Builders of medium-sized machine tools need an AC servomotor with a holding brake and an absolute encoder, to drive a feed axis directly. They order it from a catalogue and bolt it to machines whose mounting face, coupling and cables already exist. The motor may hang on a vertical slide, which must stay put when the power fails. The machine must know its position at switch-on, without a homing run. A fitter should be able to change the encoder with the motor still on the machine.

The motor works in coolant spray and chips, and gets no cooling air or water from the machine. It is lifted by hoist. This is a premium component: lasting accuracy and few stoppages count for more than the lowest price.

The maker is an established motor firm. It winds, machines and assembles, and can call on foundries, press shops, moulders, sheet-metal and heat-treatment firms, electronics assemblers and bearing dealers.

| Need | Target or limit |
|---|---|
| Output | 1.2 kW continuous at 1000 r/min; 28 N m peak; 2000 r/min top |
| Amplifier | 200 V class, 12 A continuous, 30 A peak |
| Shaft load | 1470 N across, 44 mm from the mounting face; 490 N along, either way |
| Holding without power | 30 N m |
| Position | 8192 lines a turn; turn count kept 24 h with the cable unplugged |
| Mounting | 180 mm square flange, four M12 on a 200 mm circle, pilot 114.3 h7 x 3.2 mm |
| Shaft end | 35 x 76 mm, tip 79 mm from the mounting face, key 10 x 8 mm |
| Machine's plugs | Power MS3108E24-10S; encoder MS3106B20-29S |
| Room | 380 mm behind the mounting face; 160 mm above the shaft axis |
| Mass | 35 kg at most |
| Surroundings | 0 to 40 °C, IP65 |
| Volume | 3000 a year |

---

**What the axis asks for**

At 1000 r/min, 1.2 kW is 1200 / 104.7 = 11.5 N m. The amplifier allows 12 A, so the motor must give nearly 1 N m per ampere. It must also keep its own voltage well under 200 V at 2000 r/min.

The side load acts 44 mm in front of the mounting face. A vertical slide adds the weight of the rotor, about 8.5 kg or 83 N, to the 490 N of thrust.

**Spending the length on ferrite**

Neodymium magnets would allow a shorter core, but the 380 mm of room doesn't call for one. Ferrite costs less and does the job with a core 100 mm long. Sixteen arcs, 8 mm thick, form eight poles on an 82 mm rotor core. Glue and a 0.4 mm glass band hold them. The band runs 0.56 mm clear of the 100 mm stator bore.

With eight poles, 24 slots would cog 24 times a turn. With 36 slots it is 72 smaller steps, so the stator has 36. Each phase has twelve coils of 12 turns, or 144 turns. At an estimated 0.855 mWb a pole with warm magnets and a winding factor of 0.945, the torque constant is 3/√2 x 4 x 144 x 0.945 x 0.000855 = 0.99 N m/A. Rated torque then takes 11.7 A. Cold magnets give 1.15 N m/A and 139 V between phases at top speed.

Each turn is two 1.25 mm wires, 2.45 mm² together, which carry 11.7 / 2.45 = 4.8 A/mm².

**Getting the heat out without a fan**

A fan would clog in coolant mist, so the frame itself sheds the heat. Its section is the same all along, which suits an extrusion in 6063. A casting would need draft on every fin. Each side has 15 fins, 2 mm thick at 7.5 mm pitch.

The core is shrunk into the frame with 0.09 mm of grip. If the joint warms by 60 K, the aluminium outgrows the steel by 156 x 11e-6 x 60 = 0.10 mm and the grip is gone. Epoxy therefore bonds the joint, and two M6 set screws key the core. At peak torque they share 28 / 0.077 = 364 N.

**Brake in front, encoder behind**

A brake at the rear would put its heat and stray field beside the encoder, and its leads at the far end from the power connector. It sits behind the front bracket instead. One hole in the frame then serves the brake's socket and the front end winding, with the connector box above it.

The brake is a bought spring-applied unit for 35 N m. At a radius of 24 mm its key carries 35 / 0.024 = 1460 N, which is 52 MPa on the 8 x 3.5 mm of straight flank in the hub.

**Bearings that never change direction**

The bearing centres are 240 mm apart. The front one, a 6208, takes 1470 x 306 / 240 = 1870 N; the rear one, a 6206, takes 400 N. The highest nominal bending stress in the C45 shaft is about 16 MPa, in the front bearing's circlip groove.

The rear bearing locates the shaft. The front one slides, pushed by a wave spring of 286 N/mm squeezed by 2.6 mm, about 750 N. Growth of the frame leaves about 700 N. That exceeds 490 + 83 = 573 N, so the shaft never crosses its end play.

The front bracket is cast iron because an aluminium seat would open by 80 x 11e-6 x 60 = 0.05 mm around a ring that must slide without rattling. The rear bracket is A356. Its seat opens too, so a steel retainer clamps that bearing's outer ring.

**An encoder that comes off in one piece**

A code disc mounted straight on the motor shaft would have to be centred within 0.003 mm and set 0.1 mm from its grating inside a finished motor, and again at every exchange. The encoder is therefore a unit on two 6803 bearings of its own, set on the bench.

Its stainless hub is keyed to the shaft's tail and held by one M5 screw. A stainless leaf 0.3 mm thick stops its frame from turning and gives to run-out and end float. The leaf's wings are unevenly spaced, so the unit fits one way, and their slots allow 4 degrees of trim each way.

A backup capacitor of 1 F keeps the turn count. At 20 µA, 24 h takes 1.7 C, so its voltage falls by 1.7 V, from 3.6 to 1.9 V. The capacitor isn't in the model yet, and the counter must be chosen to run at 1.9 V.

**Keeping coolant out**

Each bracket has an O-ring of 2 mm section in a 1.5 mm space. The shaft runs in a greased two-lip seal on a 38 mm track. Foam gaskets under box and encoder cover are squeezed from 1.5 to 1 mm against metal stops, so screw force can't crush them. The power plug's elbow droops 5 degrees, so that liquid runs off it.

**How 3000 a year shapes the pieces**

- Stator and rotor sheets are stamped: 600,000 and 150,000 a year pay for progressive dies.
- Cover, connector box and encoder frame are die-cast, with draft and thin walls. Seats, connector faces and tapped holes are machined afterwards.
- The rear bracket is gravity die-cast, and the front bracket is sand-cast with 2.5 mm to machine.
- The shaft is turned, then its seats are ground in one holding.
- Slot insulation and foam gaskets are cut with steel-rule dies.
- Brake, bearings, seals, magnets, connectors and optical parts are bought.

**Leads with slack where hands need it**

Three phase leads, two brake leads and an earth lead loop inside the box, so the receptacle can be drawn out for soldering. The earth lead has more slack than the phase leads, so it pulls off after them. Twelve encoder wires form a harness that is plugged in with the cover held clear.

**Assembly and service**

The wound core drops into the heated frame from the rear. The rotor, carrying front bracket, brake and rear bearing, enters from the front. The rear bracket then slides over its bearing on a guide stud, and three screws draw the retainer up. Encoder, cover and box follow.

An encoder exchange needs the cover off, then phasing with direct current through the winding, with the brake lifted and the shaft free of load. A brake exchange means drawing the rotor.

**Check against the brief**

- Continuous 1.2 kW: 11.7 of 12 A by calculation, too close to call on an estimated flux. The torque constant must be measured; if it is low, the core must grow. Temperature rise at 40 °C is to be worked out and tested, with copper loss estimated at 200 W, the brake's 36 W and the iron loss. The PET slot film limits the winding to about 130 °C; a hotter one needs class F film.
- Peak 28 N m: 28 / 0.99 = 28.3 A by calculation, close to the 30 A limit; saturation and demagnetisation of the cold ferrite are to be tested.
- 2000 r/min on 200 V: 139 V without load. The drop in the winding's resistance and inductance is still to be added; then to be tested under load.
- Shaft load: met for strength; even a notch factor of 5 makes the 16 MPa only 80, against roughly 250 MPa for C45 in fatigue. The weak spot is rear bearing life. Full thrust toward the rear all the time, with the spring's 750 N and the rotor's 83 N, gives an equivalent load of 0.56 x 400 + 1.4 x 1320 = 2.1 kN, and (20.3 / 2.1)³ million turns is about 15,000 h at 1000 r/min. The buyer must say whether that is enough; if not, the rear bearing must be larger.
- Holding 30 N m: met, 35 N m rated.
- Position: 8192 lines and a 15-bit absolute code, met; 24 h turn count to be tested.
- Flange 180 mm, holes on 200 mm, pilot 114.3 h7 x 3.2 mm, shaft end 35 x 76 mm, tip at 79 mm, key 10 x 8 mm, receptacles 24-10P and 20-29P: met.
- Length behind the face: met, 338 of 380 mm. Height above the axis: 140.5 of 160 mm at the box. The encoder plug, drawn without back shell, ends at 97 mm; shell, clamp and cable bend aren't shown to fit in the 63 mm left, and may need an angled shell.
- Mass: about 31 kg estimated; to be weighed.
- IP65: missed at the encoder plug as supplied, which has no back shell or cable clamp. The machine builder must add a sealed one. The rest is to be tested.
- Encoder exchange on the machine: met, but phasing needs direct current, a lifted brake and a free shaft, so a vertical slide must be propped and uncoupled first.
- Lifting: two M8 eyebolts rated at 80 kg, for about 31 kg, met.
- Volume: the processes suit 3000 a year. Price: not costed.

design.py (build123d, millimetres) builds the pieces and their assembly, and ends with product, the parts list, where each made piece names the folder of its shop programs. Its other words: bodies: what moves as one, the first standing still; joins: how the copies of a body hold; joints: a tree, each at 0 in the pose drawn; holds_by: the pair that keeps a setting, or hand, or load; stops: copies that meet at the end of a range; springs: their two ends; cables: drawn only; order: each copy with the way it comes from, and how far; show: about six seconds of the product at work; stands: false if it is held, hung or bolted down; mounted: what a wall, door or bench holds; part_of: the larger machine; in_place: wound, tied or threaded where it sits; carries: the load of its use; yearly: how many are made in a year; spec: the ratings, loads, sizes and flows of such a product; drives: what moves each axis; tools: tool points with their payload; tolerances: datums, sizes and fits that matter, by piece. Part 1 of 3:

FILE: design.py
"""AC servomotor, 1.2 kW at 1000 r/min, 180 mm flange, with holding brake and absolute encoder.

Pieces on the motor's axis are built along their own Z, with the shaft end toward +Z and +Y up.
A name that starts with Z_ is a place along that axis, measured from the mounting face.
"""
import functools
import math

from build123d import *


# ---------------------------------------------------------------- threads, fits, foundry
PITCH = {2.5: 0.45, 3: 0.5, 4: 0.7, 5: 0.8, 6: 1.0, 8: 1.25, 12: 1.75}
TAP_DRILL = {2.5: 2.05, 3: 2.5, 4: 3.3, 5: 4.2, 6: 5.0, 8: 6.8, 12: 10.2}
CLEARANCE = {2.5: 2.7, 3: 3.4, 4: 4.5, 5: 5.5, 6: 6.6, 8: 9.0}
DRILL_POINT = 140
SPIGOT_PLAY = 0.06
BEARING_GRIP = 0.01  # k5
BEARING_PLAY = 0.02  # H7
PLUG_GRIP = 0.04
# A bonded shrink fit: the grip centres the core, and the bond keeps the aluminium on it when heat takes the grip away
STATOR_GRIP, STATOR_BAND = 0.09, 0.06
BALANCE_GRIP = 0.1  # shrunk on at 200 C; the discs still grip when the rotor is hot
ROTOR_PLAY = 0.1  # filled with epoxy; the band is then turned true between centres
LEAD_IN = 0.5
EDGE_BREAK = 0.35  # on cut edges that a hand meets
FOAM, GASKET = 1.5, 1  # closed-cell nitrile, free and fitted: squeezed by a third, against metal stops
SHELL_RUBBER, SHELL_GASKET = 0.8, 0.65  # under the receptacles, free and fitted
IRON_STOCK, IRON_DRAFT = 2.5, 3
GRAVITY_STOCK, GRAVITY_DRAFT, CAST_R = 1.2, 2, 1.5
DIE_STOCK, DIE_DRAFT, CORE_DRAFT, DIE_WALL = 0.5, 1, 1.5, 2.5

# ---------------------------------------------------------------- mounting face: 180 flange, PCD 200, pilot 114.3 h7
FLANGE, FLANGE_T, FLANGE_R = 180, 18, 30
MOUNT_PCD, MOUNT_HOLE = 200, 13.5
PILOT_D, PILOT_H = 114.3, 3.2
PILOT_RECESS_D, Z_PILOT_RECESS = 90, 1.7  # a hub pushed home on the shaft's shoulder turns 1.3 clear of it
AXIS_HEIGHT = FLANGE / 2

# ---------------------------------------------------------------- frame
FRAME, FRAME_L, BARREL_D = 176, 250, 169
BLOCK_W, CHANNEL_W, CHANNEL_DEPTH = 108, 61, 1.5  # the underside is like the top
FINS, FIN_PITCH, FIN_T, FIN_R = 15, 7.5, 2, 0.6
FIN_SPAN = (FINS - 1) * FIN_PITCH + FIN_T
BOLT_SLOT_DEPTH = 3  # the two slots beside a bolt are shallow
GROOVE_PITCH, GROOVE_R = 1.5, 0.45
REED_R, REED_DEPTH = 2.6, 0.07
EXTRUDED_BORE, FRONT_REGISTER, REAR_REGISTER = 150, 153, 157
SPIGOT_L, O_RING, O_GROOVE_W, O_GROOVE_DEPTH, O_GROOVE_AT = 8, 2, 2.7, 1.5, 3.8
BOLT_PCD, BOLT_ANGLE, BOLT_L, BOLT_TAP = 182, 60, 25, 19
DOWEL_D, DOWEL_L, DOWEL_IN, DOWEL_PLAY, DOWEL_ANGLE = 4, 12, 8, 0.2, 300
Z_FRAME = -FLANGE_T
Z_REAR = Z_FRAME - FRAME_L
CHANNEL_FLOOR = FRAME / 2 - CHANNEL_DEPTH
EYES = [(-44, -116.5, 30), (44, -169, 135)]  # across, along, turn of the ring
EYE_SEAT_D, EYE_SEAT_DEPTH, EYE_TAP = 17, 0.6, 15.5
Z_LEAD_HOLE, LEAD_HOLE = -103, 32  # over the front end winding and the brake's socket
EARTH_X, Z_EARTH = 14, -125.5
PLATE_L, PLATE_W, PLATE_T, PLATE_R, Z_PLATE = 75, 55, 0.5, 3, -206.5

# ---------------------------------------------------------------- stator: 36 slots, two-layer lap winding
STATOR_D, STATOR_BORE, STACK, Z_STACK = 156, 100, 100, -134
SHEET = 0.5
SHEETS = round(STACK / SHEET)
NOTCH_W, NOTCH_DEPTH = 6.4, 2  # two set screws under the rating plate key the core in this notch, and are tightened on its floor
LOCK_SCREW, LOCK_SCREW_L, LOCK_SCREWS = 6, 10, [Z_PLATE + 17.5, Z_PLATE - 17.5]
SLOTS, TOOTH_W, SLOT_MOUTH, SLOT_CENTRE = 36, 3.6, 2.4, 67.7
TIP_R, SHOULDER_R = 50.8, 51.8
SLOT_HALF_ANGLE = 180 / SLOTS
SLOT_R = SLOT_CENTRE * math.sin(math.radians(SLOT_HALF_ANGLE)) - TOOTH_W / 2
# Liner, wedge and separator are one film. The liner runs up to the tooth tips; the wedge laps it by 4.6 and the separator by 3
LINER_T, LINER_PLAY, LINER_FROM, LINER_CUFF = 0.25, 0.03, 51.85, 3
LAP_INSET = LINER_PLAY + LINER_T + 0.02
WEDGE_CENTRE, WEDGE_TO = 53.3, 56.5
SEPARATOR_FROM, SEPARATOR_TO, SEPARATOR_R = 59.3, 62.3, 0.3
COIL_SPAN, COIL_STRAIGHT, COIL_SLANT, COIL_NOSE, COIL_SPREAD = 4, 6, 14, 5, 4.2
INNER_LAYER = [(52.5, 2.05), (61.7, 2.75)]  # radius, half width
OUTER_LAYER = [(62.5, 3.35), (70.2, 2.85)]
TAPE_T, TAPE_PLAY = 0.15, 0.03  # round each coil's ends, from 3 inside the separator: it parts the phases where they cross
LACING_W, LACING_T, LACING_AT = 6, 0.3, 12  # from the core
OVERHANG = COIL_STRAIGHT + COIL_SLANT + COIL_NOSE
JUMPER_D, JUMPER_RADII = 2, (59, 61.5, 64)

# ---------------------------------------------------------------- rotor: 8 poles of ferrite
POLES, CORE_D, CORE_SEAT = 8, 82, 48
CORE_SHEET = 2  # the flux in the rotor is steady, so its sheets may be thick
CORE_SHEETS = round(STACK / CORE_SHEET)
CORE_HOLE, CORE_HOLE_PCD, NIB_W, NIB_H = 9, 66, 4.6, 1.5
MAGNET_T, MAGNET_ARC, MAGNET_ROWS, GLUE_LINE, BAND_T = 8, 38, 2, 0.04, 0.4
MAGNET_R = CORE_D / 2 + GLUE_LINE + MAGNET_T
BALANCE_D, BALANCE_T = 98, 6

# ---------------------------------------------------------------- bearings, seal and brake
# The rear bearing locates the shaft. The front one slides, and its spring pushes the shaft to the rear with 750 N,
# 700 N when hot: more than the rated thrust of 490 N and the rotor's weight, so the shaft never crosses its end play.
FRONT_BEARING, Z_FRONT_BEARING = (40, 80, 18), -13  # 6208: bore, outside, width
REAR_BEARING, Z_REAR_BEARING = (30, 62, 16), -254  # 6206
BALL_SHARE, LAND_SHARE = 0.3, 0.18  # of the outside less the bore
SEAL_BORE, SEAL_D, SEAL_W, Z_SEAL = 38, 52, 7, Z_PILOT_RECESS - 0.5
WAVE_D, WAVE_BORE, WAVE_T, WAVE_H, WAVES = 79, 69, 2.4, 4.5, 4  # 286 N/mm; three nested turns, drawn as one at their fitted height
Z_FRONT_BOSS, Z_SPRING_SEAT = Z_FRONT_BEARING - FRONT_BEARING[2], Z_FRONT_BEARING + WAVE_H
Z_REAR_SEAT = Z_REAR_BEARING - REAR_BEARING[2]
RETAINER_D, RETAINER_BORE, RETAINER_T, RETAINER_PCD, RETAINER_ANGLE = 86, 54, 6, 73, 30
RETAINER_RECESS_D, RETAINER_RECESS = REAR_BEARING[1] + 0.2, 2  # it centres the retainer on the outer ring
RETAINER_NIP = 0.2  # the retainer stays this much off its boss, so it clamps the outer ring
Z_RETAINER = Z_REAR_BEARING - RETAINER_RECESS
RETAINER_COUNTERBORE, RETAINER_SINK = 8, 5.5
BRAKE_D, BRAKE_L, BRAKE_PCD, BRAKE_BORE, Z_BRAKE = 140, 52, 124, 66, -39
BRAKE_FLANGE, BRAKE_DISC, BRAKE_PLATE, BRAKE_GAP, BRAKE_SLEEVE = 7, 9, 8, 0.3, 10
BRAKE_SEAT, BRAKE_HUB_D, BRAKE_HUB_L, BRAKE_ANGLE, BRAKE_TAP = 48, 64, 25, 30, 15
Z_BRAKE_HUB = Z_BRAKE - BRAKE_FLANGE
BRAKE_SOCKET, BRAKE_SOCKET_TOP = (12, 9, 12), 71  # on the coil body's back, mouth up, under the lead hole
BRAKE_PLUG, BRAKE_PLUG_IN, BRAKE_PLUG_OUT, BRAKE_PIN_PITCH = (9.6, 6), 9, 8, 4.2
Z_BRAKE_SOCKET = Z_BRAKE - BRAKE_L - BRAKE_SOCKET[1] / 2
# DIN 471, by the shaft's diameter: thickness, groove's floor, groove's width, lug, back, eye
CLIPS = {17: (1, 16.2, 1.1, 3.8, 2.3, 1.7), 30: (1.5, 28.6, 1.6, 5, 3.5, 2), 40: (1.75, 37.5, 1.85, 6, 4.4, 2.5), 48: (1.75, 45.5, 1.85, 6.7, 5, 2.5)}

# ---------------------------------------------------------------- front bracket
THROAT_D, FRONT_SEAT_D = 46, FRONT_BEARING[1] + BEARING_PLAY
FRONT_BOSS_D, FRONT_RING_BORE, Z_FRONT_POCKET, POCKET_R = 108, 138, -14, 3
PAD_W, PAD_L, PAD_BORE, PAD_OUTSIDE, PAD_LIP = 23, 29, 110, 149, 3
BOLT_COUNTERBORE, Z_FRONT_BOLT = 14, -11

# ---------------------------------------------------------------- shaft: end 35 x 76 with a DIN 6885 key
SHAFT_D, Z_SHAFT_END, Z_SHAFT_SHOULDER, SHAFT_END_TAP = 35, 79, 3, 25
Z_TRACK_END, COLLAR_D, REAR_STEP_D = -7, 54, 38
Z_BALANCE_END = Z_STACK - STACK - BALANCE_T
Z_CORE_SEAT_END = Z_BALANCE_END - 6
STUB_D, Z_HUB, Z_SHAFT_TAIL, TAIL_SCREW, TAIL_TAP = 10, -276, -296, 5, 10  # the encoder's seat
# width, height, length, depth in the shaft, middle, diameter of the seat
OUTPUT_KEY = (10, 8, 60, 5, 44, SHAFT_D)
BRAKE_KEY = (14, 9, 22, 5.5, Z_BRAKE_HUB - BRAKE_HUB_L / 2, BRAKE_SEAT)
CORE_KEY = (14, 9, 90, 5.5, Z_STACK - STACK / 2, CORE_SEAT)
HUB_KEY = (3, 3, 8, 1.8, Z_HUB - 5.5, STUB_D)
KEY_HEADROOM, KEY_GRIP = 0.2, 0.03  # the output keyway is 10 P9, cut to 9.97, and holds its key

# ---------------------------------------------------------------- rear bracket
REAR_T, REAR_EDGE_R, REAR_TOP_W, REAR_ARC_D = 11, 2, 102, 166
SPOT_D, SPOT_DEPTH = 17, 2  # the bolts, tightened to 10 N m, only clamp: the spigot takes the side load
REAR_PAD_H, REAR_PAD_MARGIN = 6, 1.5
COVER_SPIGOT_D, COVER_SPIGOT_H, RECESS_D = 118.4, 3, 108
LEDGE_BORE, LEDGE_H, REAR_THROAT = 86, 5, 44  # the encoder's coupling lies on the ledge
REAR_RING_BORE, REAR_BOSS_D, REAR_WEB, RIBS, RIB_W, RIB_TOP = 144, 84, 6, 6, 5, 3
Z_REAR_FLOOR = Z_REAR - REAR_T
Z_COVER = Z_REAR_FLOOR - REAR_PAD_H - GASKET

# ---------------------------------------------------------------- encoder cover
COVER, COVER_ARM, COVER_NOTCH, COVER_L, COVER_EDGE_R = 131.6, 81.6, 10, 46, 1.5
DOME_D, DOME_H, DOME_DRAFT, DOME_R, DOME_BLEND = 112, 6, 30, 6, 5
COVER_PCD, COVER_ANGLE, COVER_TAP = 130, 30, 8
COLUMN_D, COLUMN_CORE = 11, 7
STOP_W, STOP_FROM = 5, 55  # a rib on each column stands on the bracket's spigot
SOCKET_PAD_W, SOCKET_PAD_TOP, SOCKET_AT, SOCKET_HOLE = 40, 68.5, -24, 29
SOCKET_PAD_SLOPE = 30
LABEL_T = 0.1
TOP_LABEL, TOP_LABEL_AT, END_LABEL = (14.5, 32), (-29.5, -22), (26, 35)

# ---------------------------------------------------------------- encoder
# A unit on two bearings of its own, which rides on the shaft's tail. A leaf keeps it from turning, follows the shaft's
# run-out and end float, and is its only metal path to the hot bracket.
# Light runs from three lensed lamps, each in its own bore.
Z_CUP, CUP_D, CUP_L, CUP_FLOOR, CUP_BOSS_D, CUP_LIP_D, CUP_LIP = -294, 88, 11, 2.5, 32, 23.5, 2
ENCODER_BEARING = (17, 26, 5)  # 6803
SPACER_D, SPRING_D, SPRING_BORE, SPRING_T = 20, 25.6, 21, 0.35
SHIM_T = 0.5  # picked, 0.3 to 0.7 in steps of 0.02, by a depth gauge on grating and hub flange before the disc goes on
SHIM_AND_SPACER = 2.5  # the spacer is picked with the shim, so that the hub's circlip always finds its groove
SPACER_L = SHIM_AND_SPACER - SHIM_T
HUB_CLIP_BACK, HUB_CLIP_WAIST, HUB_CLIP_EYE = 2.4, 1.4, 1.3  # inverted circlip AV 17, in the groove of DIN 471
Z_CUP_SEAT = Z_CUP - CUP_FLOOR + CUP_LIP
Z_SPACER = Z_CUP_SEAT + ENCODER_BEARING[2]
Z_CUP_BOSS = Z_SPACER + SPACER_L + ENCODER_BEARING[2]
POST_D, POST_PCD, POST_TAP = 7, 80, 7.5
PEG_D, PEG_L, PEG_IN, PEG_PLAY, PEG_ANGLES = 2, 8, 5.5, 0.05, (110, 340)  # the board goes on one way, within 0.03
HEAD_R, LAMP_PITCH = 26, 5.6  # the reading head lies straight under the axis
LAND, LAND_H = (9, 19), 4  # the grating's seat, milled with the posts
LAMP_D, LAMP_L, LAMP_FLANGE_D, LAMP_BORE = 4.7, 6.5, 5.4, 4.8  # TO-46
LAMP_POST_D, LAMP_POST_H, LAMP_SCREWS = 6, 3, [(-12.5, -26), (12.5, -26)]
BOARD_T, BOARD_D, BOARD_HOLE, BOARD_SCREW_HOLE = 1.6, CUP_D, 17, 3.2
LAMP_BOARD_W, LAMP_BOARD_FROM, LAMP_BOARD_TO, LAMP_BOARD_R = 34, 17, 43, 3
LAMP_WIRES = [(-1.85, -40), (1.85, -40)]
WIRE_NOTCH_D, WIRE_NOTCH_AT = 12, 42.5  # through cup and board: a feeler reaches the gap here, and later the lamp's wires lie in it
GRATING_T, DISC_GAP, ARRAY = 1, 0.1, (7.5, 17.9, 3.4)
DISC_D, DISC_T, RING_MAGNET_D, RING_MAGNET_T = 70, 1.5, 30, 2.5
HUB_D, HUB_FLANGE_D, HUB_FLANGE_T, HUB_PLAY, HUB_COUNTERBORE, HUB_SINK, HUB_WASHER_T = 20, 30, 2, 0.02, 15.5, 6.5, 1.2
HUB_FLAT, FLAT_RELIEF = 9, 0.2  # in line with the keyway: it clocks the disc's zero and the magnet to the rotor's poles, within 2 degrees
DISC_PLAY = 0.15  # a side, filled with elastic glue: room to centre the tracks within 0.003 while the hub turns in its bearings
COUPLING_T, COUPLING_BORE, COUPLING_D, LEG_PCD, LEG_D = 0.3, 64, 70, 64, 8  # the ring is narrow, so that it gives sideways to the run-out
WING_W, WING_PCD, WING_END, WING_TAP = 17, 98, 53.5, 8
WING_ANGLES, WING_TRIM = (90, 255), 4  # unevenly spaced, so the encoder fits one way; the slots trim it 4 degrees each way
PIN_PITCH, SIGNAL_PINS, SIGNAL_HEADER_AT, LAMP_HEADER_AT = 2, 12, (0, 27), (-14, -36)  # JST PH
Z_LEDGE = Z_REAR_FLOOR - LEDGE_H
Z_DISC = Z_CUP - LAND_H - GRATING_T - DISC_GAP
Z_HUB_END = Z_DISC - DISC_T - RING_MAGNET_T - LEAD_IN
Z_BOARD = Z_CUP - CUP_L
Z_LAMP_BOARD = Z_CUP + LAMP_POST_H + BOARD_T

# ---------------------------------------------------------------- connector box: X along the motor, Z up
Z_BOX, BOX_L, BOX_W, BOX_H, BOX_R = -106.5, 58, 45.5, 53, 2.5
FOOT_L, FOOT_W, FOOT_T, FOOT_R = 87, 60, 4, 4
FOOT_SCREWS, FOOT_TAP = (75, 49), 8.2
FOOT_STOP_D = 8  # bare bosses that take the screws' force and earth the box
BOX_END_WALL, BOX_FACE_FROM, WINDOW_D, WINDOW_AT = 4.5, 6, 36, 30

# ---------------------------------------------------------------- connectors to MIL-DTL-5015
# MS3102E24-10P with the sealed elbow MS3108E24-10S, and MS3102A20-29P with MS3106B20-29S
# Their insides and the cable clamp are as the standard has them
POWER = dict(flange=44.5, t=3.2, holes=34.9, thread=38.1, barrel=20.6, back_d=35, back=8, nut_d=43.6, pin_d=3.6,
             rings=[(0, 1, 0), (8.6, 6, 30)])
SIGNAL = dict(flange=38.1, t=2.5, holes=29.4, thread=31.75, barrel=19, back_d=28, back=9, nut_d=37.2, pin_d=1.6,
              rings=[(0, 1, 0), (4.6, 5, 18), (9.2, 11, 0)])
SHELL_PITCH, SHELL_WALL, INSERT_FACE, PIN_L, CUP_LENGTH = 25.4 / 18, 2.4, 4, 9, 4
NUT_FROM, NUT_LIP, PLUG_COLLAR, KNURLS = 3.5, 2, 1.5, 72
ELBOW_D, ELBOW_BORE, ELBOW_NECK, ELBOW_BEND, ELBOW_LEG = 37, 30, 15, 20, 8
ELBOW_TURN = -5  # from level: the outlet faces the far side and droops, so that liquid runs off
CLAMP_D, CLAMP_L, SADDLE, SADDLE_SCREWS, CABLE_BORE = 40, 14, (17, 42, 10), 32, 19
CABLE_D, PLUG_SEAL_T, PLUG_SEAL_W = 15.9, 1.2, 3  # the plug squeezes its seal to 1

SCREW_HEADS = {4: (7, 4, 3), 5: (8.5, 5, 4), 6: (10, 6, 5), 8: (13, 8, 6)}  # ISO 4762: diameter, height, socket
PAN_HEADS = {2.5: (5, 2.1), 3: (5.6, 2.4), 4: (8, 3.1)}  # ISO 7045
LOCK_WASHERS = {4: (7, 1.2), 6: (9.9, 1.6), 8: (12.7, 2)}  # DIN 7980: diameter, thickness


# ================================================================ helpers
def tan(angle):
    return math.tan(math.radians(angle))


def polar(radius, angle):
    return radius * math.cos(math.radians(angle)), radius * math.sin(math.radians(angle))


def turned_by(angle, x, y):
    cos, sin = polar(1, angle)
    return x * cos - y * sin, x * sin + y * cos


def on_circle(pcd, count, first):
    return [polar(pcd / 2, first + 360 * k / count) for k in range(count)]


def corners(length, width):
    return [(length / 2, width / 2), (-length / 2, width / 2), (-length / 2, -width / 2), (length / 2, -width / 2)]


BOLTS = on_circle(BOLT_PCD, 4, BOLT_ANGLE)
DOWEL = polar(BOLT_PCD / 2, DOWEL_ANGLE)
MOUNTS = on_circle(MOUNT_PCD, 4, 45)
RETAINER_SCREWS = on_circle(RETAINER_PCD, 3, RETAINER_ANGLE)
BRAKE_SCREWS = on_circle(BRAKE_PCD, 3, BRAKE_ANGLE)
COVER_SCREWS = on_circle(COVER_PCD, 4, COVER_ANGLE)
WING_SCREWS = [polar(WING_PCD / 2, angle) for angle in WING_ANGLES]
LEGS = on_circle(LEG_PCD, 2, 0)
POSTS = on_circle(POST_PCD, 4, 45)
PEGS = [polar(POST_PCD / 2, angle) for angle in PEG_ANGLES]
BOARD_PEGS = [(-x, y) for x, y in PEGS]  # the board faces the rear
LAMPS = [(0, k * LAMP_PITCH - HEAD_R) for k in (-1, 0, 1)]


def rounded_polygon(points):
    """A sketch through (x, y) corners; a third number rounds that corner."""
    with BuildSketch() as shape:
        with BuildLine():
            Polyline(*[p[:2] for p in points], close=True)
        make_face()
        for x, y, radius in (p for p in points if len(p) == 3):
            fillet(shape.vertices().sort_by_distance((x, y, 0))[0], radius)
    return shape.sketch


def half_section(points):
    """A sketch to revolve about Z, from (radius, z) corners."""
    return Plane.XZ * rounded_polygon(points)


def ring_section(bore, outside, top, length, edge=0):
    """The half section of a ring that reaches from z = top down by length, with broken edges."""
    with BuildSketch() as section:
        with Locations((bore / 2, top)):
            Rectangle((outside - bore) / 2, length, align=(Align.MIN, Align.MAX))
        if edge:
            chamfer([v for v in section.vertices() if v.X > 0], edge)
    return Plane.XZ * section.sketch


def drill_depth(size, thread_depth):
    return thread_depth + 2 * PITCH[size]


def point_length(d):
    return d / 2 / tan(DRILL_POINT / 2)


@functools.cache
def blind_hole(d, depth, thread=0, thread_depth=0):
    """What a drill, and after it a tap or reamer, takes away below z = 0."""
    mouth = [(thread / 2, 0), (thread / 2, -thread_depth), (d / 2, -thread_depth)] if thread else [(d / 2, 0)]
    with BuildPart() as hole:
        revolve(half_section([(0, 0), *mouth, (d / 2, -depth), (0, -depth - point_length(d))]), Axis.Z)
    return hole.part


def tapped_hole(size, thread_depth):
    return blind_hole(TAP_DRILL[size], drill_depth(size, thread_depth), size, thread_depth)


def facing_rear(x, y, z):
    return Location((x, y, z), (0, 180, 0))


def facing_up(x, height, z):
    return Location((x, height, z), (-90, 0, 0))


def o_ring_groove(register, face, way):
    """The groove's section in a spigot that starts at z = face and points along way."""
    top = face + way * O_GROOVE_AT + O_GROOVE_W / 2
    return ring_section(register - 2 * O_GROOVE_DEPTH, register + 2, top, O_GROOVE_W)


def clip_groove(size, face, way):
    """Floor diameter, rear wall and width of the groove for a circlip that lies along way from z = face."""
    _, floor, width, *_ = CLIPS[size]
    return floor, min(face, face + way * width), width


def keyway_top(key):
    """From the axis to the floor of the keyway in the hub."""
    _, height, _, depth, _, seat = key
    return seat / 2 - depth + height + KEY_HEADROOM


# ================================================================ frame
WALL_FOOT = math.sqrt((BARREL_D / 2) ** 2 - (BLOCK_W / 2) ** 2)  # where the corner steps meet the barrel
LEDGE_FOOT = math.sqrt((BARREL_D / 2) ** 2 - (FIN_SPAN / 2) ** 2)


@functools.cache
def frame_profile():
    """The extruded section, which is the same after half a turn."""
    half, barrel, gap = FRAME / 2, BARREL_D / 2, FIN_PITCH - FIN_T
    arc_from, arc_to = math.degrees(math.asin(FIN_SPAN / BARREL_D)), math.degrees(math.acos(BLOCK_W / BARREL_D))

    def spread(a, b, pitch=GROOVE_PITCH):
        count = int((b - a) / pitch) - 1
        return [(a + b) / 2 + pitch * (k - (count - 1) / 2) for k in range(count)]

    def mirrored(points):
        return [(sx * x, sy * y) for x, y in points for sx in (1, -1) for sy in (1, -1)]

    grooves = [(BLOCK_W / 2, y) for y in spread(WALL_FOOT, half)]
    grooves += [polar(barrel, a) for a in spread(arc_from, arc_to, math.degrees(GROOVE_PITCH / barrel))]
    reeds = [(x, half + REED_R - REED_DEPTH) for x in spread(CHANNEL_W / 2, BLOCK_W / 2)]
    reeds += [(x, FIN_SPAN / 2 + REED_R - REED_DEPTH) for x in spread(LEDGE_FOOT + 1, half)]
    with BuildSketch() as profile:
        Circle(barrel)
        Rectangle(BLOCK_W, FRAME)
        Rectangle(FRAME, FIN_SPAN)
        for k in range(FINS - 1):
            y = (k - (FINS - 2) / 2) * FIN_PITCH
            floor = half - BOLT_SLOT_DEPTH if k < 2 else math.sqrt(barrel**2 - y**2)
            with PolarLocations(0, 2), Locations((floor, y)):
                RectangleRounded(half / 2, gap, 2 * FIN_R, align=(Align.MIN, Align.CENTER), mode=Mode.SUBTRACT)
        fillet([v for v in profile.vertices() if max(abs(v.X), abs(v.Y)) > half - 0.01], FIN_R)
        with Locations((0, half), (0, -half)):
            Rectangle(CHANNEL_W, 2 * CHANNEL_DEPTH, mode=Mode.SUBTRACT)
        with Locations(*mirrored(grooves)):
            Circle(GROOVE_R, mode=Mode.SUBTRACT)
        with Locations(*mirrored(reeds)):
            Circle(REED_R, mode=Mode.SUBTRACT)
    return profile.sketch


FRAME_BORE = [(FRONT_REGISTER / 2 + 1, 0), (FRONT_REGISTER / 2, -1.5), (FRONT_REGISTER / 2, Z_STACK - Z_FRAME),
              (STATOR_D / 2, Z_STACK - Z_FRAME), (STATOR_D / 2, -FRAME_L + SPIGOT_L + 2),
              (REAR_REGISTER / 2, -FRAME_L + SPIGOT_L + 0.5), (REAR_REGISTER / 2, -FRAME_L + 1.5),
              (REAR_REGISTER / 2 + 1, -FRAME_L)]
DOWEL_DEPTH = DOWEL_IN + 1
BOX_SCREWS = [(across, Z_BOX + along) for along, across in corners(*FOOT_SCREWS)]


def make_frame():
    # The outline's edges at both ends are broken by EDGE_BREAK, and drawn sharp
    with BuildPart() as frame:
        extrude(frame_profile(), amount=FRAME_L, dir=(0, 0, -1))
        revolve(half_section([(0, 0), *FRAME_BORE, (0, -FRAME_L)]), Axis.Z, mode=Mode.SUBTRACT)
        with Locations(*BOLTS, *[facing_rear(x, y, -FRAME_L) for x, y in BOLTS]):
            add(tapped_hole(8, BOLT_TAP), mode=Mode.SUBTRACT)
        with Locations(DOWEL, facing_rear(*DOWEL, -FRAME_L)):
            add(blind_hole(DOWEL_D, DOWEL_DEPTH), mode=Mode.SUBTRACT)
        with Locations(*[facing_up(x, FRAME / 2 - EYE_SEAT_DEPTH, z - Z_FRAME) for x, z, _ in EYES]):
            Cylinder(EYE_SEAT_D / 2, 1, align=(Align.CENTER, Align.CENTER, Align.MIN), mode=Mode.SUBTRACT)
            add(tapped_hole(8, EYE_TAP), mode=Mode.SUBTRACT)
        with Locations(*[facing_up(x, CHANNEL_FLOOR, z - Z_FRAME) for x, z in BOX_SCREWS]):
            add(tapped_hole(4, FOOT_TAP), mode=Mode.SUBTRACT)
        through_wall = CHANNEL_FLOOR - EXTRUDED_BORE / 2 + 2
        with Locations(facing_up(0, CHANNEL_FLOOR, Z_LEAD_HOLE - Z_FRAME)):
            Hole(LEAD_HOLE / 2, through_wall)
        with Locations(facing_up(EARTH_X, CHANNEL_FLOOR, Z_EARTH - Z_FRAME)):
            Hole(4 / 2, through_wall)
        with Locations(*[facing_up(0, CHANNEL_FLOOR, z - Z_FRAME) for z in LOCK_SCREWS]):
            Hole(LOCK_SCREW / 2, through_wall)
    return frame.part


def make_rating_plate():
    with BuildPart() as plate:
        with BuildSketch():
            RectangleRounded(PLATE_W, PLATE_L, PLATE_R)
        extrude(amount=PLATE_T)
    return plate.part


# ================================================================ front bracket
FRONT_OUTSIDE = [(FRONT_REGISTER / 2 - SPIGOT_PLAY / 2, Z_FRAME),
                 (FRONT_REGISTER / 2 - SPIGOT_PLAY / 2, Z_FRAME - SPIGOT_L + 1), (FRONT_REGISTER / 2 - 1, Z_FRAME - SPIGOT_L),
                 (PAD_OUTSIDE / 2, Z_FRAME - SPIGOT_L), (PAD_OUTSIDE / 2, Z_BRAKE - PAD_LIP)]
BRAKE_PILOT = BRAKE_D + 0.1
FRONT_INSIDE = [(BRAKE_PILOT / 2 + LEAD_IN, Z_BRAKE - PAD_LIP), (BRAKE_PILOT / 2, Z_BRAKE - PAD_LIP + LEAD_IN),
                (BRAKE_PILOT / 2, Z_BRAKE), (PAD_BORE / 2, Z_BRAKE), (PAD_BORE / 2, Z_FRONT_BOSS),
                (FRONT_SEAT_D / 2 + 1, Z_FRONT_BOSS), (FRONT_SEAT_D / 2, Z_FRONT_BOSS + 1), (FRONT_SEAT_D / 2, Z_SPRING_SEAT),
                (THROAT_D / 2, Z_SPRING_SEAT), (THROAT_D / 2, Z_SEAL - SEAL_W)]
FRONT_SEAL_BORE = [(PILOT_RECESS_D / 2 + LEAD_IN, PILOT_H), (PILOT_RECESS_D / 2, PILOT_H - LEAD_IN),
                   (PILOT_RECESS_D / 2, Z_PILOT_RECESS), (SEAL_D / 2 + LEAD_IN, Z_PILOT_RECESS),
                   (SEAL_D / 2, Z_PILOT_RECESS - 1), (SEAL_D / 2, Z_SEAL - SEAL_W), (THROAT_D / 2, Z_SEAL - SEAL_W)]
FRONT_FACE = [(PILOT_D / 2 - LEAD_IN, PILOT_H), (PILOT_D / 2, PILOT_H - LEAD_IN), (PILOT_D / 2, 0)]


@functools.cache
def front_bracket_casting():
    """As it leaves the sand; the mould parts at the mounting face."""
    s, lean = IRON_STOCK, tan(IRON_DRAFT)
    ring_top, boss_top = Z_FRAME - SPIGOT_L - s, Z_FRONT_BOSS - s
    with BuildPart() as casting:
        with BuildSketch(Plane.XY.offset(s)):
            RectangleRounded(FLANGE + 2 * s, FLANGE + 2 * s, FLANGE_R + s)
        extrude(amount=-FLANGE_T - 2 * s, taper=1.5)
        revolve(ring_section(0, FRONT_REGISTER - 4, s, FLANGE_T + 2 * s), Axis.Z, mode=Mode.SUBTRACT)
        revolve(half_section([
            (THROAT_D / 2 - s - 1, s), (THROAT_D / 2 - s, PILOT_H + s), (PILOT_D / 2 + s, PILOT_H + s),
            (PILOT_D / 2 + s + 1, s, s), (BARREL_D / 2, s), (BARREL_D / 2, Z_FRAME - s), (FRONT_REGISTER / 2 + s + 1, Z_FRAME - s, s),
            (FRONT_REGISTER / 2 + s, ring_top), (FRONT_RING_BORE / 2, ring_top),
            (FRONT_RING_BORE / 2 - lean * (Z_FRONT_POCKET - ring_top), Z_FRONT_POCKET, POCKET_R),
            (FRONT_BOSS_D / 2 + lean * (Z_FRONT_POCKET - boss_top), Z_FRONT_POCKET, POCKET_R),
            (FRONT_BOSS_D / 2, boss_top), (FRONT_BEARING[1] / 2 - s, boss_top),
            (FRONT_BEARING[1] / 2 - s - 1, Z_SPRING_SEAT - s, POCKET_R), (THROAT_D / 2 - s, Z_SPRING_SEAT - s)]), Axis.Z)
        with BuildSketch(Plane.XY.offset(Z_FRONT_POCKET + 1)):
            with PolarLocations(BRAKE_PCD / 2 + 1.5, 3, BRAKE_ANGLE):
                RectangleRounded(PAD_L, PAD_W, 5)
        extrude(amount=Z_BRAKE - PAD_LIP - s - Z_FRONT_POCKET - 1, taper=IRON_DRAFT)
    return casting.part


def make_front_bracket():
    with BuildPart() as bracket:
        add(front_bracket_casting())
        turned = [*FRONT_OUTSIDE, *FRONT_INSIDE, *FRONT_SEAL_BORE[-2::-1], *FRONT_FACE, (FLANGE, 0), (FLANGE, Z_FRAME)]
        revolve(half_section(turned), Axis.Z, mode=Mode.INTERSECT)
        revolve(o_ring_groove(FRONT_REGISTER, Z_FRAME, -1), Axis.Z, mode=Mode.SUBTRACT)
        with BuildSketch():
            RectangleRounded(FLANGE, FLANGE, FLANGE_R)
        extrude(amount=FLANGE, both=True, mode=Mode.INTERSECT)
        with Locations(*MOUNTS):
            Hole(MOUNT_HOLE / 2)
        with Locations(*BOLTS):
            CounterBoreHole(CLEARANCE[8] / 2, BOLT_COUNTERBORE / 2, -Z_FRONT_BOLT)
        rims = [e for e in bracket.edges().filter_by(GeomType.CIRCLE) if round(2 * e.radius, 1) in (MOUNT_HOLE, BOLT_COUNTERBORE)]
        chamfer([e for e in rims if round(e.arc_center.Z) in (0, Z_FRAME)], EDGE_BREAK)
        with Locations(*[facing_rear(x, y, Z_BRAKE) for x, y in BRAKE_SCREWS]):
            add(tapped_hole(6, BRAKE_TAP), mode=Mode.SUBTRACT)
        with Locations(facing_rear(*DOWEL, Z_FRAME)):
            add(blind_hole(DOWEL_D + DOWEL_PLAY, DOWEL_L - DOWEL_IN + 1), mode=Mode.SUBTRACT)
    return bracket.part


RETAINER_SEAT = [(RETAINER_RECESS_D / 2 + LEAD_IN, 0), (RETAINER_RECESS_D / 2, LEAD_IN), (RETAINER_RECESS_D / 2, RETAINER_RECESS)]


def make_bearing_retainer():
    with BuildPart() as retainer:
        with BuildSketch():
            Circle(RETAINER_D / 2)
            Circle(RETAINER_BORE / 2, mode=Mode.SUBTRACT)
        extrude(amount=RETAINER_T)
        revolve(half_section([(0, 0), *RETAINER_SEAT, (0, RETAINER_RECESS)]), Axis.Z, mode=Mode.SUBTRACT)
        with Locations(*RETAINER_SCREWS):
            Hole(4 / 2)
    return retainer.part


# ================================================================ rear bracket
def rear_outline():
    with BuildSketch() as outline:
        Circle(REAR_ARC_D / 2)
        Rectangle(REAR_TOP_W + 1, FRAME + 0.4)
        Rectangle(FRAME + 1, FIN_SPAN)
        fillet(outline.vertices(), REAR_EDGE_R + 1)
    return outline.sketch


def cover_outline(grow=0, corner=3):
    """The cross with cut corners that the cover, its gasket and its pad share."""
    side, arm = COVER + 2 * grow, COVER_ARM + 2 * grow
    diagonal = (COVER_ARM + COVER_NOTCH) * math.sqrt(2) + 2 * grow
    with BuildSketch() as outline:
        Rectangle(diagonal, diagonal, rotation=45)
        Rectangle(side, side, mode=Mode.INTERSECT)
        Rectangle(side, arm)
        Rectangle(arm, side)
        fillet([v for v in outline.vertices() if max(abs(v.X), abs(v.Y)) < side / 2 - 1], 5)
        fillet([v for v in outline.vertices() if max(abs(v.X), abs(v.Y)) > side / 2 - 0.01], corner)
    return outline.sketch


REAR_BOSS_TOP, REAR_SEAT_FLOOR = Z_RETAINER - RETAINER_NIP - Z_REAR, Z_REAR_SEAT - Z_REAR
REAR_SEAT_D = REAR_BEARING[1] + BEARING_PLAY
REAR_PAD_FACE = -REAR_T - REAR_PAD_H
REAR_SPIGOT = [(REAR_REGISTER / 2 - 1, SPIGOT_L), (REAR_REGISTER / 2 - SPIGOT_PLAY / 2, SPIGOT_L - 1),
               (REAR_REGISTER / 2 - SPIGOT_PLAY / 2, 0)]
REAR_BORE = [(REAR_SEAT_D / 2 + 1, REAR_BOSS_TOP), (REAR_SEAT_D / 2, REAR_BOSS_TOP - 1), (REAR_SEAT_D / 2, REAR_SEAT_FLOOR),
             (REAR_THROAT / 2, REAR_SEAT_FLOOR), (REAR_THROAT / 2, -REAR_T)]
REAR_LEDGE = Z_LEDGE - Z_REAR
REAR_RECESS = [(RECESS_D / 2, REAR_PAD_FACE - COVER_SPIGOT_H), (RECESS_D / 2, REAR_LEDGE), (LEDGE_BORE / 2, REAR_LEDGE),
               (LEDGE_BORE / 2, -REAR_T), (REAR_THROAT / 2 + LEAD_IN, -REAR_T), (REAR_THROAT / 2, -REAR_T + LEAD_IN)]
REAR_PAD = [(COVER_SPIGOT_D / 2 - LEAD_IN, REAR_PAD_FACE - COVER_SPIGOT_H),
            (COVER_SPIGOT_D / 2, REAR_PAD_FACE - COVER_SPIGOT_H + LEAD_IN), (COVER_SPIGOT_D / 2, REAR_PAD_FACE)]


@functools.cache
def rear_bracket_casting():
    """As it leaves the die, which parts at the face that meets the frame."""
    s, web = GRAVITY_STOCK, REAR_WEB - REAR_T
    spigot_top = REAR_PAD_FACE - COVER_SPIGOT_H - s
    with BuildPart() as casting:
        extrude(Pos(0, 0, s) * rear_outline(), amount=REAR_T + s, dir=(0, 0, -1), taper=GRAVITY_DRAFT)
        fillet(casting.edges().group_by(Axis.Z)[0], REAR_EDGE_R)
        pad = Pos(0, 0, -REAR_T) * cover_outline(REAR_PAD_MARGIN, 4)
        extrude(pad, amount=REAR_PAD_H + s, dir=(0, 0, -1), taper=GRAVITY_DRAFT)
        back = casting.faces().filter_by(Plane.XY).sort_by(Axis.Z)[1]
        fillet(back.inner_wires()[0].edges(), CAST_R)
        ring, spigot = REAR_REGISTER / 2 + s, COVER_SPIGOT_D / 2 + s
        revolve(half_section([(0, SPIGOT_L + s), (ring, SPIGOT_L + s), (ring + 0.5, s, CAST_R), (ring + 2.5, s), (ring + 2.5, 0),
                              (spigot + 2.5, 0), (spigot + 2.5, REAR_PAD_FACE - s), (spigot + 0.5, REAR_PAD_FACE - s, CAST_R),
                              (spigot, spigot_top), (0, spigot_top)]), Axis.Z)
        revolve(half_section([(0, 0), (REAR_BOSS_D / 2 + 1, 0), (REAR_BOSS_D / 2, REAR_BOSS_TOP + s), (0, REAR_BOSS_TOP + s)]), Axis.Z)
        revolve(half_section([(REAR_BOSS_D / 2 - 0.5, REAR_BOSS_TOP + s + 1), (REAR_BOSS_D / 2 + 0.5, web, POCKET_R),
                              (REAR_RING_BORE / 2 - 1, web, POCKET_R), (REAR_RING_BORE / 2, REAR_BOSS_TOP + s + 1)]),
                Axis.Z, mode=Mode.SUBTRACT)
        revolve(half_section([(0, REAR_BOSS_TOP + s), (REAR_SEAT_D / 2 - s, REAR_BOSS_TOP + s),
                              (REAR_SEAT_D / 2 - s - 1, REAR_SEAT_FLOOR + s, 2), (0, REAR_SEAT_FLOOR + s)]), Axis.Z, mode=Mode.SUBTRACT)
        revolve(half_section([(0, spigot_top), (RECESS_D / 2 - s, spigot_top), (RECESS_D / 2 - s - 0.3, REAR_LEDGE - s, 2),
                              (LEDGE_BORE / 2 - s, REAR_LEDGE - s), (LEDGE_BORE / 2 - s - 0.4, -REAR_T - s, 2), (0, -REAR_T - s)]), Axis.Z, mode=Mode.SUBTRACT)
        with BuildSketch(Plane.XY.offset(web - 1)):
            with PolarLocations((REAR_BOSS_D + REAR_RING_BORE) / 4, RIBS, COVER_ANGLE):
                Rectangle((REAR_RING_BORE - REAR_BOSS_D) / 2 + 4, RIB_W + 1)
        extrude(amount=RIB_TOP - web + 1, taper=2 * GRAVITY_DRAFT)
    return casting.part


def make_rear_bracket():
    with BuildPart() as bracket:
        add(rear_bracket_casting())
        turned = [(FRAME, 0), *REAR_SPIGOT[::-1], (RECESS_D / 2, SPIGOT_L), (RECESS_D / 2, REAR_BOSS_TOP), *REAR_BORE[:-1],
                  *REAR_RECESS[::-1], *REAR_PAD, (FRAME, REAR_PAD_FACE)]
        revolve(half_section(turned), Axis.Z, mode=Mode.INTERSECT)
        revolve(o_ring_groove(REAR_REGISTER, 0, 1), Axis.Z, mode=Mode.SUBTRACT)
        with Locations(*[facing_rear(x, y, -REAR_T) for x, y in BOLTS]):
            CounterBoreHole(CLEARANCE[8] / 2, SPOT_D / 2, SPOT_DEPTH)
        with Locations(*[facing_rear(x, y, REAR_PAD_FACE) for x, y in COVER_SCREWS]):
            add(tapped_hole(4, COVER_TAP), mode=Mode.SUBTRACT)
        with Locations(*[facing_rear(x, y, REAR_LEDGE) for x, y in WING_SCREWS]):
            add(tapped_hole(4, WING_TAP), mode=Mode.SUBTRACT)
        with Locations(*[facing_rear(x, y, -REAR_T) for x, y in RETAINER_SCREWS]):
            CounterBoreHole(CLEARANCE[4] / 2, RETAINER_COUNTERBORE / 2, RETAINER_SINK)
        with Locations(DOWEL):
            add(blind_hole(DOWEL_D + DOWEL_PLAY, DOWEL_L - DOWEL_IN + 1), mode=Mode.SUBTRACT)
    return bracket.part


# ================================================================ encoder cover
SOCKET_SCREWS = [(x, SOCKET_AT + z) for x, z in corners(SIGNAL["holes"], SIGNAL["holes"])]


@functools.cache
def encoder_cover_room():
    """What the core of the die forms."""
    side, arm = COVER / 2 - DIE_WALL, COVER_ARM / 2 - DIE_WALL
    diagonal = COVER_ARM + COVER_NOTCH - DIE_WALL * math.sqrt(2)
    x, y = (v - COLUMN_D / 2 for v in COVER_SCREWS[0])
    quarter = [(side, -arm, 2), (side, y, 2), (x, y, COLUMN_D / 2), (x, diagonal - x, 3), (arm, diagonal - arm, 5)]
    mouth = [(*turned_by(90 * k, u, v), r) for k in range(4) for u, v, r in quarter]
    with BuildPart() as room:
        extrude(rounded_polygon(mouth), amount=COVER_L - DIE_WALL, dir=(0, 0, -1), taper=CORE_DRAFT)
        fillet(room.edges().group_by(Axis.Z)[0], 0.6)
        floor, r = DIE_WALL - COVER_L, DOME_D / 2 - DIE_WALL * tan(45 - DOME_DRAFT / 2)
        revolve(half_section([(0, floor), (r, floor), (r - DOME_H * tan(DOME_DRAFT), floor - DOME_H, DOME_R - DIE_WALL),
                              (0, floor - DOME_H)]), Axis.Z)
        with BuildSketch(Plane.XY.offset(GASKET - COVER_SPIGOT_H)):
            with PolarLocations(STOP_FROM, 4, COVER_ANGLE):
                RectangleRounded(COVER_PCD / 2 - STOP_FROM, STOP_W, 1, align=(Align.MIN, Align.CENTER))
        extrude(amount=-COVER_L - DOME_H, taper=-CORE_DRAFT, mode=Mode.SUBTRACT)
    return room.part


@functools.cache
def encoder_cover_casting():
    pad_top = SOCKET_PAD_TOP + COVER_L * tan(DIE_DRAFT) + 0.3
    with BuildPart() as casting:
        extrude(cover_outline(), amount=COVER_L, dir=(0, 0, -1), taper=DIE_DRAFT)
        fillet(casting.edges().group_by(Axis.Z)[0], COVER_EDGE_R)
        pad = [(SOCKET_PAD_W / 2 + (SOCKET_PAD_TOP - y) * tan(SOCKET_PAD_SLOPE), y) for y in (COVER / 2 - 2, pad_top)]
        extrude(rounded_polygon([*pad, *[(-x, y) for x, y in pad[::-1]]]), amount=COVER_L, dir=(0, 0, -1), taper=DIE_DRAFT)
        skirt = DOME_D / 2 + DOME_BLEND - 1
        revolve(half_section([(0, 1 - COVER_L), (skirt, 1 - COVER_L), (skirt, -COVER_L), (DOME_D / 2, -COVER_L, DOME_BLEND),
                              (DOME_D / 2 - DOME_H * tan(DOME_DRAFT), -COVER_L - DOME_H, DOME_R), (0, -COVER_L - DOME_H)]), Axis.Z)
        add(encoder_cover_room(), mode=Mode.SUBTRACT)
        with BuildSketch():
            with Locations(*COVER_SCREWS):
                Circle(COLUMN_CORE / 2)
        extrude(amount=-COVER_L, taper=CORE_DRAFT, mode=Mode.SUBTRACT)
    return casting.part


def make_encoder_cover():
    with BuildPart() as cover:
        add(encoder_cover_casting())
        split(bisect_by=Plane.XZ.offset(-SOCKET_PAD_TOP), keep=Keep.TOP)
        with Locations(facing_up(0, SOCKET_PAD_TOP, SOCKET_AT)):
            Hole(SOCKET_HOLE / 2, 10)
        with Locations(*[facing_up(x, SOCKET_PAD_TOP, z) for x, z in SOCKET_SCREWS]):
            Hole(3 / 2, 10)
    return cover.part


def make_cover_gasket():
    with BuildPart() as gasket:
        with BuildSketch():
            add(cover_outline())
            Circle(COVER_SPIGOT_D / 2 + 0.2, mode=Mode.SUBTRACT)
            with Locations(*COVER_SCREWS):
                Circle(CLEARANCE[4] / 2, mode=Mode.SUBTRACT)
        extrude(amount=FOAM)
    return gasket.part


def label(size):
    with BuildPart() as film:
        with BuildSketch():
            RectangleRounded(*size, 0.5)
        extrude(amount=LABEL_T)
    return film.part


def make_encoder_label():
    return label(TOP_LABEL)


def make_caution_label():
    return label(END_LABEL)


# ================================================================ connector box
BOX_FACE = -BOX_L / 2 + 0.6  # where the receptacle's gasket lies
WINDOW_SCREWS = [(y, WINDOW_AT + z) for y, z in corners(POWER["holes"], POWER["holes"])]
BOX_ROOM = (BOX_FACE + BOX_END_WALL, BOX_L / 2 - DIE_WALL, BOX_W - 2 * DIE_WALL)  # from, to, width


@functools.cache
def connector_box_room():
    start, end, width = BOX_ROOM
    with BuildPart() as room:
        with BuildSketch():
            with Locations(((start + end) / 2, 0)):
                RectangleRounded(end - start, width, 2)
        extrude(amount=BOX_H - DIE_WALL, taper=CORE_DRAFT)
        fillet(room.edges().group_by(Axis.Z)[-1], 0.6)
    return room.part

@functools.cache
def connector_box_casting():
    with BuildPart() as casting:
        with BuildSketch():
            RectangleRounded(FOOT_L, FOOT_W, FOOT_R)
        extrude(amount=FOOT_T, taper=3 * DIE_DRAFT)
        fillet(casting.edges().group_by(Axis.Z)[-1], 1)
        with BuildSketch(Plane.XY.offset(FOOT_T)):
            with Locations((-DIE_STOCK / 2, 0)):
                RectangleRounded(BOX_L + DIE_STOCK, BOX_W, BOX_R + 1)
        extrude(amount=BOX_H - FOOT_T, taper=DIE_DRAFT)
        fillet(casting.edges().group_by(Axis.Z)[-1], 1.5)
        foot_top = casting.faces().filter_by(Plane.XY).sort_by(Axis.Z)[1]
        fillet(foot_top.inner_wires()[0].edges(), 1.2)
        with BuildSketch():
            with Locations(*corners(*FOOT_SCREWS)):
                Circle(FOOT_STOP_D / 2)
        extrude(amount=-GASKET, taper=5 * DIE_DRAFT)
        add(connector_box_room(), mode=Mode.SUBTRACT)
    return casting.part


def make_connector_box():
    with BuildPart() as box:
        add(connector_box_casting())
        with Locations((BOX_FACE, 0, BOX_FACE_FROM)):
            Box(5, FOOT_W, BOX_H, align=(Align.MAX, Align.CENTER, Align.MIN), mode=Mode.SUBTRACT)
        with BuildSketch(Plane.YZ.offset(BOX_FACE)):
            with Locations((0, WINDOW_AT)):
                Circle(WINDOW_D / 2)
            with Locations(*WINDOW_SCREWS):
                Circle(3 / 2)
        extrude(amount=BOX_END_WALL + 3.5, mode=Mode.SUBTRACT)
        with Locations(*corners(*FOOT_SCREWS)):
            Hole(CLEARANCE[4] / 2)
    return box.part


def make_box_gasket():
    start, end, width = BOX_ROOM
    with BuildPart() as gasket:
        with BuildSketch():
            RectangleRounded(FOOT_L, FOOT_W, FOOT_R)
            with Locations(((start + end) / 2, 0)):
                RectangleRounded(end - start, width, 2, mode=Mode.SUBTRACT)
            with GridLocations(FOOT_SCREWS[0] + FOOT_STOP_D + 1, FOOT_SCREWS[1] + FOOT_STOP_D + 1, 2, 2):
                RectangleRounded(2 * FOOT_STOP_D + 1.6, 2 * FOOT_STOP_D + 1.6, FOOT_R, mode=Mode.SUBTRACT)
        extrude(amount=FOAM)
    return gasket.part


# ================================================================ stator
def slot_body(inset, start):
    """A slot along +X between parallel teeth, from x = start to its round bottom, narrowed by inset."""
    radius = SLOT_R - inset
    dx, dy = polar(radius, 90 + SLOT_HALF_ANGLE)
    width = dy - (SLOT_CENTRE + dx - start) * tan(SLOT_HALF_ANGLE)
    with BuildSketch() as slot:
        with BuildLine():
            Polyline((SLOT_CENTRE + dx, dy), (start, width), (start, -width), (SLOT_CENTRE + dx, -dy))
            ThreePointArc((SLOT_CENTRE + dx, -dy), (SLOT_CENTRE + radius, 0), (SLOT_CENTRE + dx, dy))
        make_face()
    return slot.sketch


def slot_shape():
    body = slot_body(0, SHOULDER_R)
    width = body.vertices().group_by(Axis.X)[0].sort_by(Axis.Y)[-1].Y
    neck = [(STATOR_BORE / 2 - 1, SLOT_MOUTH / 2), (TIP_R, SLOT_MOUTH / 2), (SHOULDER_R, width)]
    with BuildSketch() as slot:
        add(body)
        Polygon(*[(x, -y) for x, y in neck], *neck[::-1], align=None)
    return slot.sketch


def make_stator_lamination():
    slot = slot_shape()
    with BuildPart() as lamination:
        with BuildSketch():
            Circle((STATOR_D + STATOR_GRIP) / 2)
            Circle(STATOR_BORE / 2, mode=Mode.SUBTRACT)
            with PolarLocations(0, SLOTS):
                add(slot, mode=Mode.SUBTRACT)
            with Locations((0, STATOR_D / 2)):
                RectangleRounded(NOTCH_W, 2 * NOTCH_DEPTH, 0.3, mode=Mode.SUBTRACT)
        extrude(amount=SHEET)
    return lamination.part


def make_slot_liner():
    outside, inside = slot_body(LINER_PLAY, LINER_FROM), slot_body(LINER_PLAY + LINER_T, LINER_FROM - 1)
    with BuildPart() as liner:
        with BuildSketch():
            add(outside)
            add(inside, mode=Mode.SUBTRACT)
        extrude(amount=STACK / 2 + LINER_CUFF, both=True)
    return liner.part


def both_sides(half):
    return [(x, -y) for x, y in half] + half[::-1]


def flank(inset, x):
    """The slot's half width at x, narrowed by inset."""
    return x * tan(SLOT_HALF_ANGLE) - (TOOTH_W / 2 + inset) / polar(1, SLOT_HALF_ANGLE)[0]


def wedge_radius(inset):
    return polar(WEDGE_CENTRE, SLOT_HALF_ANGLE)[1] - TOOTH_W / 2 - inset


def slot_arch(inset, end):
    """The top of a slot: a round arch toward the bore, with legs that follow the teeth to x = end."""
    radius, width = wedge_radius(inset), flank(inset, end)
    dx, dy = polar(radius, 90 + SLOT_HALF_ANGLE)
    with BuildSketch() as arch:
        with BuildLine():
            Polyline((WEDGE_CENTRE + dx, -dy), (end, -width), (end, width), (WEDGE_CENTRE + dx, dy))
            ThreePointArc((WEDGE_CENTRE + dx, dy), (WEDGE_CENTRE - radius, 0), (WEDGE_CENTRE + dx, -dy))
        make_face()
    return arch.sketch


def make_slot_wedge():
    """A cap over the coil, with its legs inside the liner."""
    outside, inside = slot_arch(LAP_INSET, WEDGE_TO), slot_arch(LAP_INSET + LINER_T, WEDGE_TO + 1)
    with BuildPart() as wedge:
        with BuildSketch():
            add(outside)
            add(inside, mode=Mode.SUBTRACT)
        extrude(amount=STACK / 2 + LINER_CUFF, both=True)
    return wedge.part


def make_layer_separator():
    """A channel between the two coil sides of a slot, with its legs inside the liner."""
    def channel(inset, start, end, radius):
        near, far = flank(inset, start), flank(inset, end)
        return rounded_polygon([(start, -near), (end, -far, radius), (end, far, radius), (start, near)])

    outside = channel(LAP_INSET, SEPARATOR_FROM, SEPARATOR_TO, SEPARATOR_R + LINER_T)
    inside = channel(LAP_INSET + LINER_T, SEPARATOR_FROM - 1, SEPARATOR_TO - LINER_T, SEPARATOR_R)
    with BuildPart() as separator:
        with BuildSketch():
            add(outside)
            add(inside, mode=Mode.SUBTRACT)
        extrude(amount=STACK / 2 + COIL_STRAIGHT, both=True)
    return separator.part


def bundle(layer, grow, spread):
    """The corners of a coil side, as it lies in the slot or as it spreads outside."""
    return both_sides([(x + way * grow, (x * tan(COIL_SPREAD) if spread else y) + grow) for (x, y), way in zip(layer, (-1, 1))])


def coil_end(start, grow=0):
    """A coil from z = start up: two straight sides, which slant together and meet in the nose."""
    with BuildPart() as end:
        for layer, angle in ((INNER_LAYER, -COIL_SPAN * SLOT_HALF_ANGLE), (OUTER_LAYER, COIL_SPAN * SLOT_HALF_ANGLE)):
            for z, step in [(start, 0), *[(STACK / 2 + COIL_STRAIGHT + COIL_SLANT * k / 4, k) for k in range(5)]]:
                with BuildSketch(Plane.XY.offset(z)):
                    Polygon(*bundle(layer, grow, step > 0), align=None, rotation=angle * (1 - step / 4))
            loft(ruled=True)
        with BuildSketch(Plane.XY.offset(STACK / 2 + OVERHANG - COIL_NOSE)):
            Polygon(*bundle([INNER_LAYER[0], OUTER_LAYER[1]], grow, True), align=None)
        extrude(amount=COIL_NOSE + grow)
        fillet(end.edges().group_by(Axis.Z)[-1].filter_by(Axis.Y), COIL_NOSE - 1 + grow)
    return end.part


def make_coil():
    # A diamond coil of 12 turns, out in the inner layer and back in the outer, drawn as its bundle
    half = coil_end(0)
    with BuildPart() as coil:
        add(half)
        mirror(about=Plane.XY)
    return coil.part


@functools.cache
def make_front_coil_tape():
    start = STACK / 2 + LINER_CUFF
    outside, inside = coil_end(start, TAPE_PLAY + TAPE_T), coil_end(start - 1, TAPE_PLAY)
    with BuildPart() as tape:
        add(outside)
        add(inside, mode=Mode.SUBTRACT)
    return tape.part


def make_rear_coil_tape():
    front = make_front_coil_tape()
    with BuildPart() as tape:
        add(front)
        mirror(about=Plane.XY, mode=Mode.REPLACE)
    return tape.part


def make_lacing():
    """Tape that binds an end winding into one ring before it is varnished."""
    bore = 2 * max(math.hypot(*corner) for corner in bundle(OUTER_LAYER, TAPE_PLAY + TAPE_T, True))
    return ring(bore, bore + 2 * LACING_T, LACING_W, top=LACING_W / 2)


# ================================================================ rotor
Z_COLLAR = Z_BRAKE_HUB - BRAKE_HUB_L
# diameter, from, to
SHAFT_STEPS = [(SHAFT_D, Z_SHAFT_END, Z_SHAFT_SHOULDER), (SEAL_BORE, Z_SHAFT_SHOULDER, Z_TRACK_END),
               (FRONT_BEARING[0] + BEARING_GRIP, Z_TRACK_END, Z_FRONT_BOSS), (BRAKE_SEAT, Z_FRONT_BOSS, Z_COLLAR),
               (COLLAR_D, Z_COLLAR, Z_STACK + BALANCE_T), (CORE_SEAT - ROTOR_PLAY, Z_STACK + BALANCE_T, Z_CORE_SEAT_END),
               (REAR_STEP_D, Z_CORE_SEAT_END, Z_REAR_BEARING), (REAR_BEARING[0] + BEARING_GRIP, Z_REAR_BEARING, Z_HUB),
               (STUB_D - HUB_PLAY, Z_HUB, Z_SHAFT_TAIL)]
SHAFT_GROOVES = [clip_groove(FRONT_BEARING[0], Z_FRONT_BEARING, 1), clip_groove(BRAKE_SEAT, Z_BRAKE_HUB, 1),
                 clip_groove(CORE_SEAT, Z_BALANCE_END, -1), clip_groove(REAR_BEARING[0], Z_REAR_SEAT, -1)]
KEYS = [OUTPUT_KEY, BRAKE_KEY, CORE_KEY, HUB_KEY]
SHAFT_LEAD_IN = 0.8


def shaft_outline(stock=(0,) * len(SHAFT_STEPS)):
    """(radius, z) from the drive end to the tail; each seat has a lead-in on the side that its part comes from."""
    outline = []
    for (d, front, rear), more in zip(SHAFT_STEPS, stock):
        r, e = d / 2 + more, SHAFT_LEAD_IN + more
        outline += [(r - e, front), (r, front - e)] if front >= Z_COLLAR else [(r, front)]
        outline += [(r, rear + e), (r - e, rear)] if rear < Z_COLLAR else [(r, rear)]
    return outline


def key_place(key):
    """The middle of the keyway's floor."""
    _, _, _, depth, middle, seat = key
    return facing_up(0, seat / 2 - depth, middle)


def keyway_width(key):
    return key[0] - (KEY_GRIP if key == OUTPUT_KEY else 0)


def make_shaft():
    with BuildPart() as shaft:
        revolve(half_section([(0, Z_SHAFT_END), *shaft_outline(), (0, Z_SHAFT_TAIL)]), Axis.Z)
        for floor, rear, width in SHAFT_GROOVES:
            revolve(ring_section(floor, COLLAR_D, rear + width, width), Axis.Z, mode=Mode.SUBTRACT)
        for key in KEYS:
            with BuildSketch(Plane(key_place(key))):
                SlotOverall(key[2], keyway_width(key), rotation=90)
            extrude(amount=key[1], mode=Mode.SUBTRACT)
        with Locations((0, 0, Z_SHAFT_END)):
            add(tapped_hole(12, SHAFT_END_TAP), mode=Mode.SUBTRACT)
        with Locations(facing_rear(0, 0, Z_SHAFT_TAIL)):
            add(tapped_hole(TAIL_SCREW, TAIL_TAP), mode=Mode.SUBTRACT)
    return shaft.part
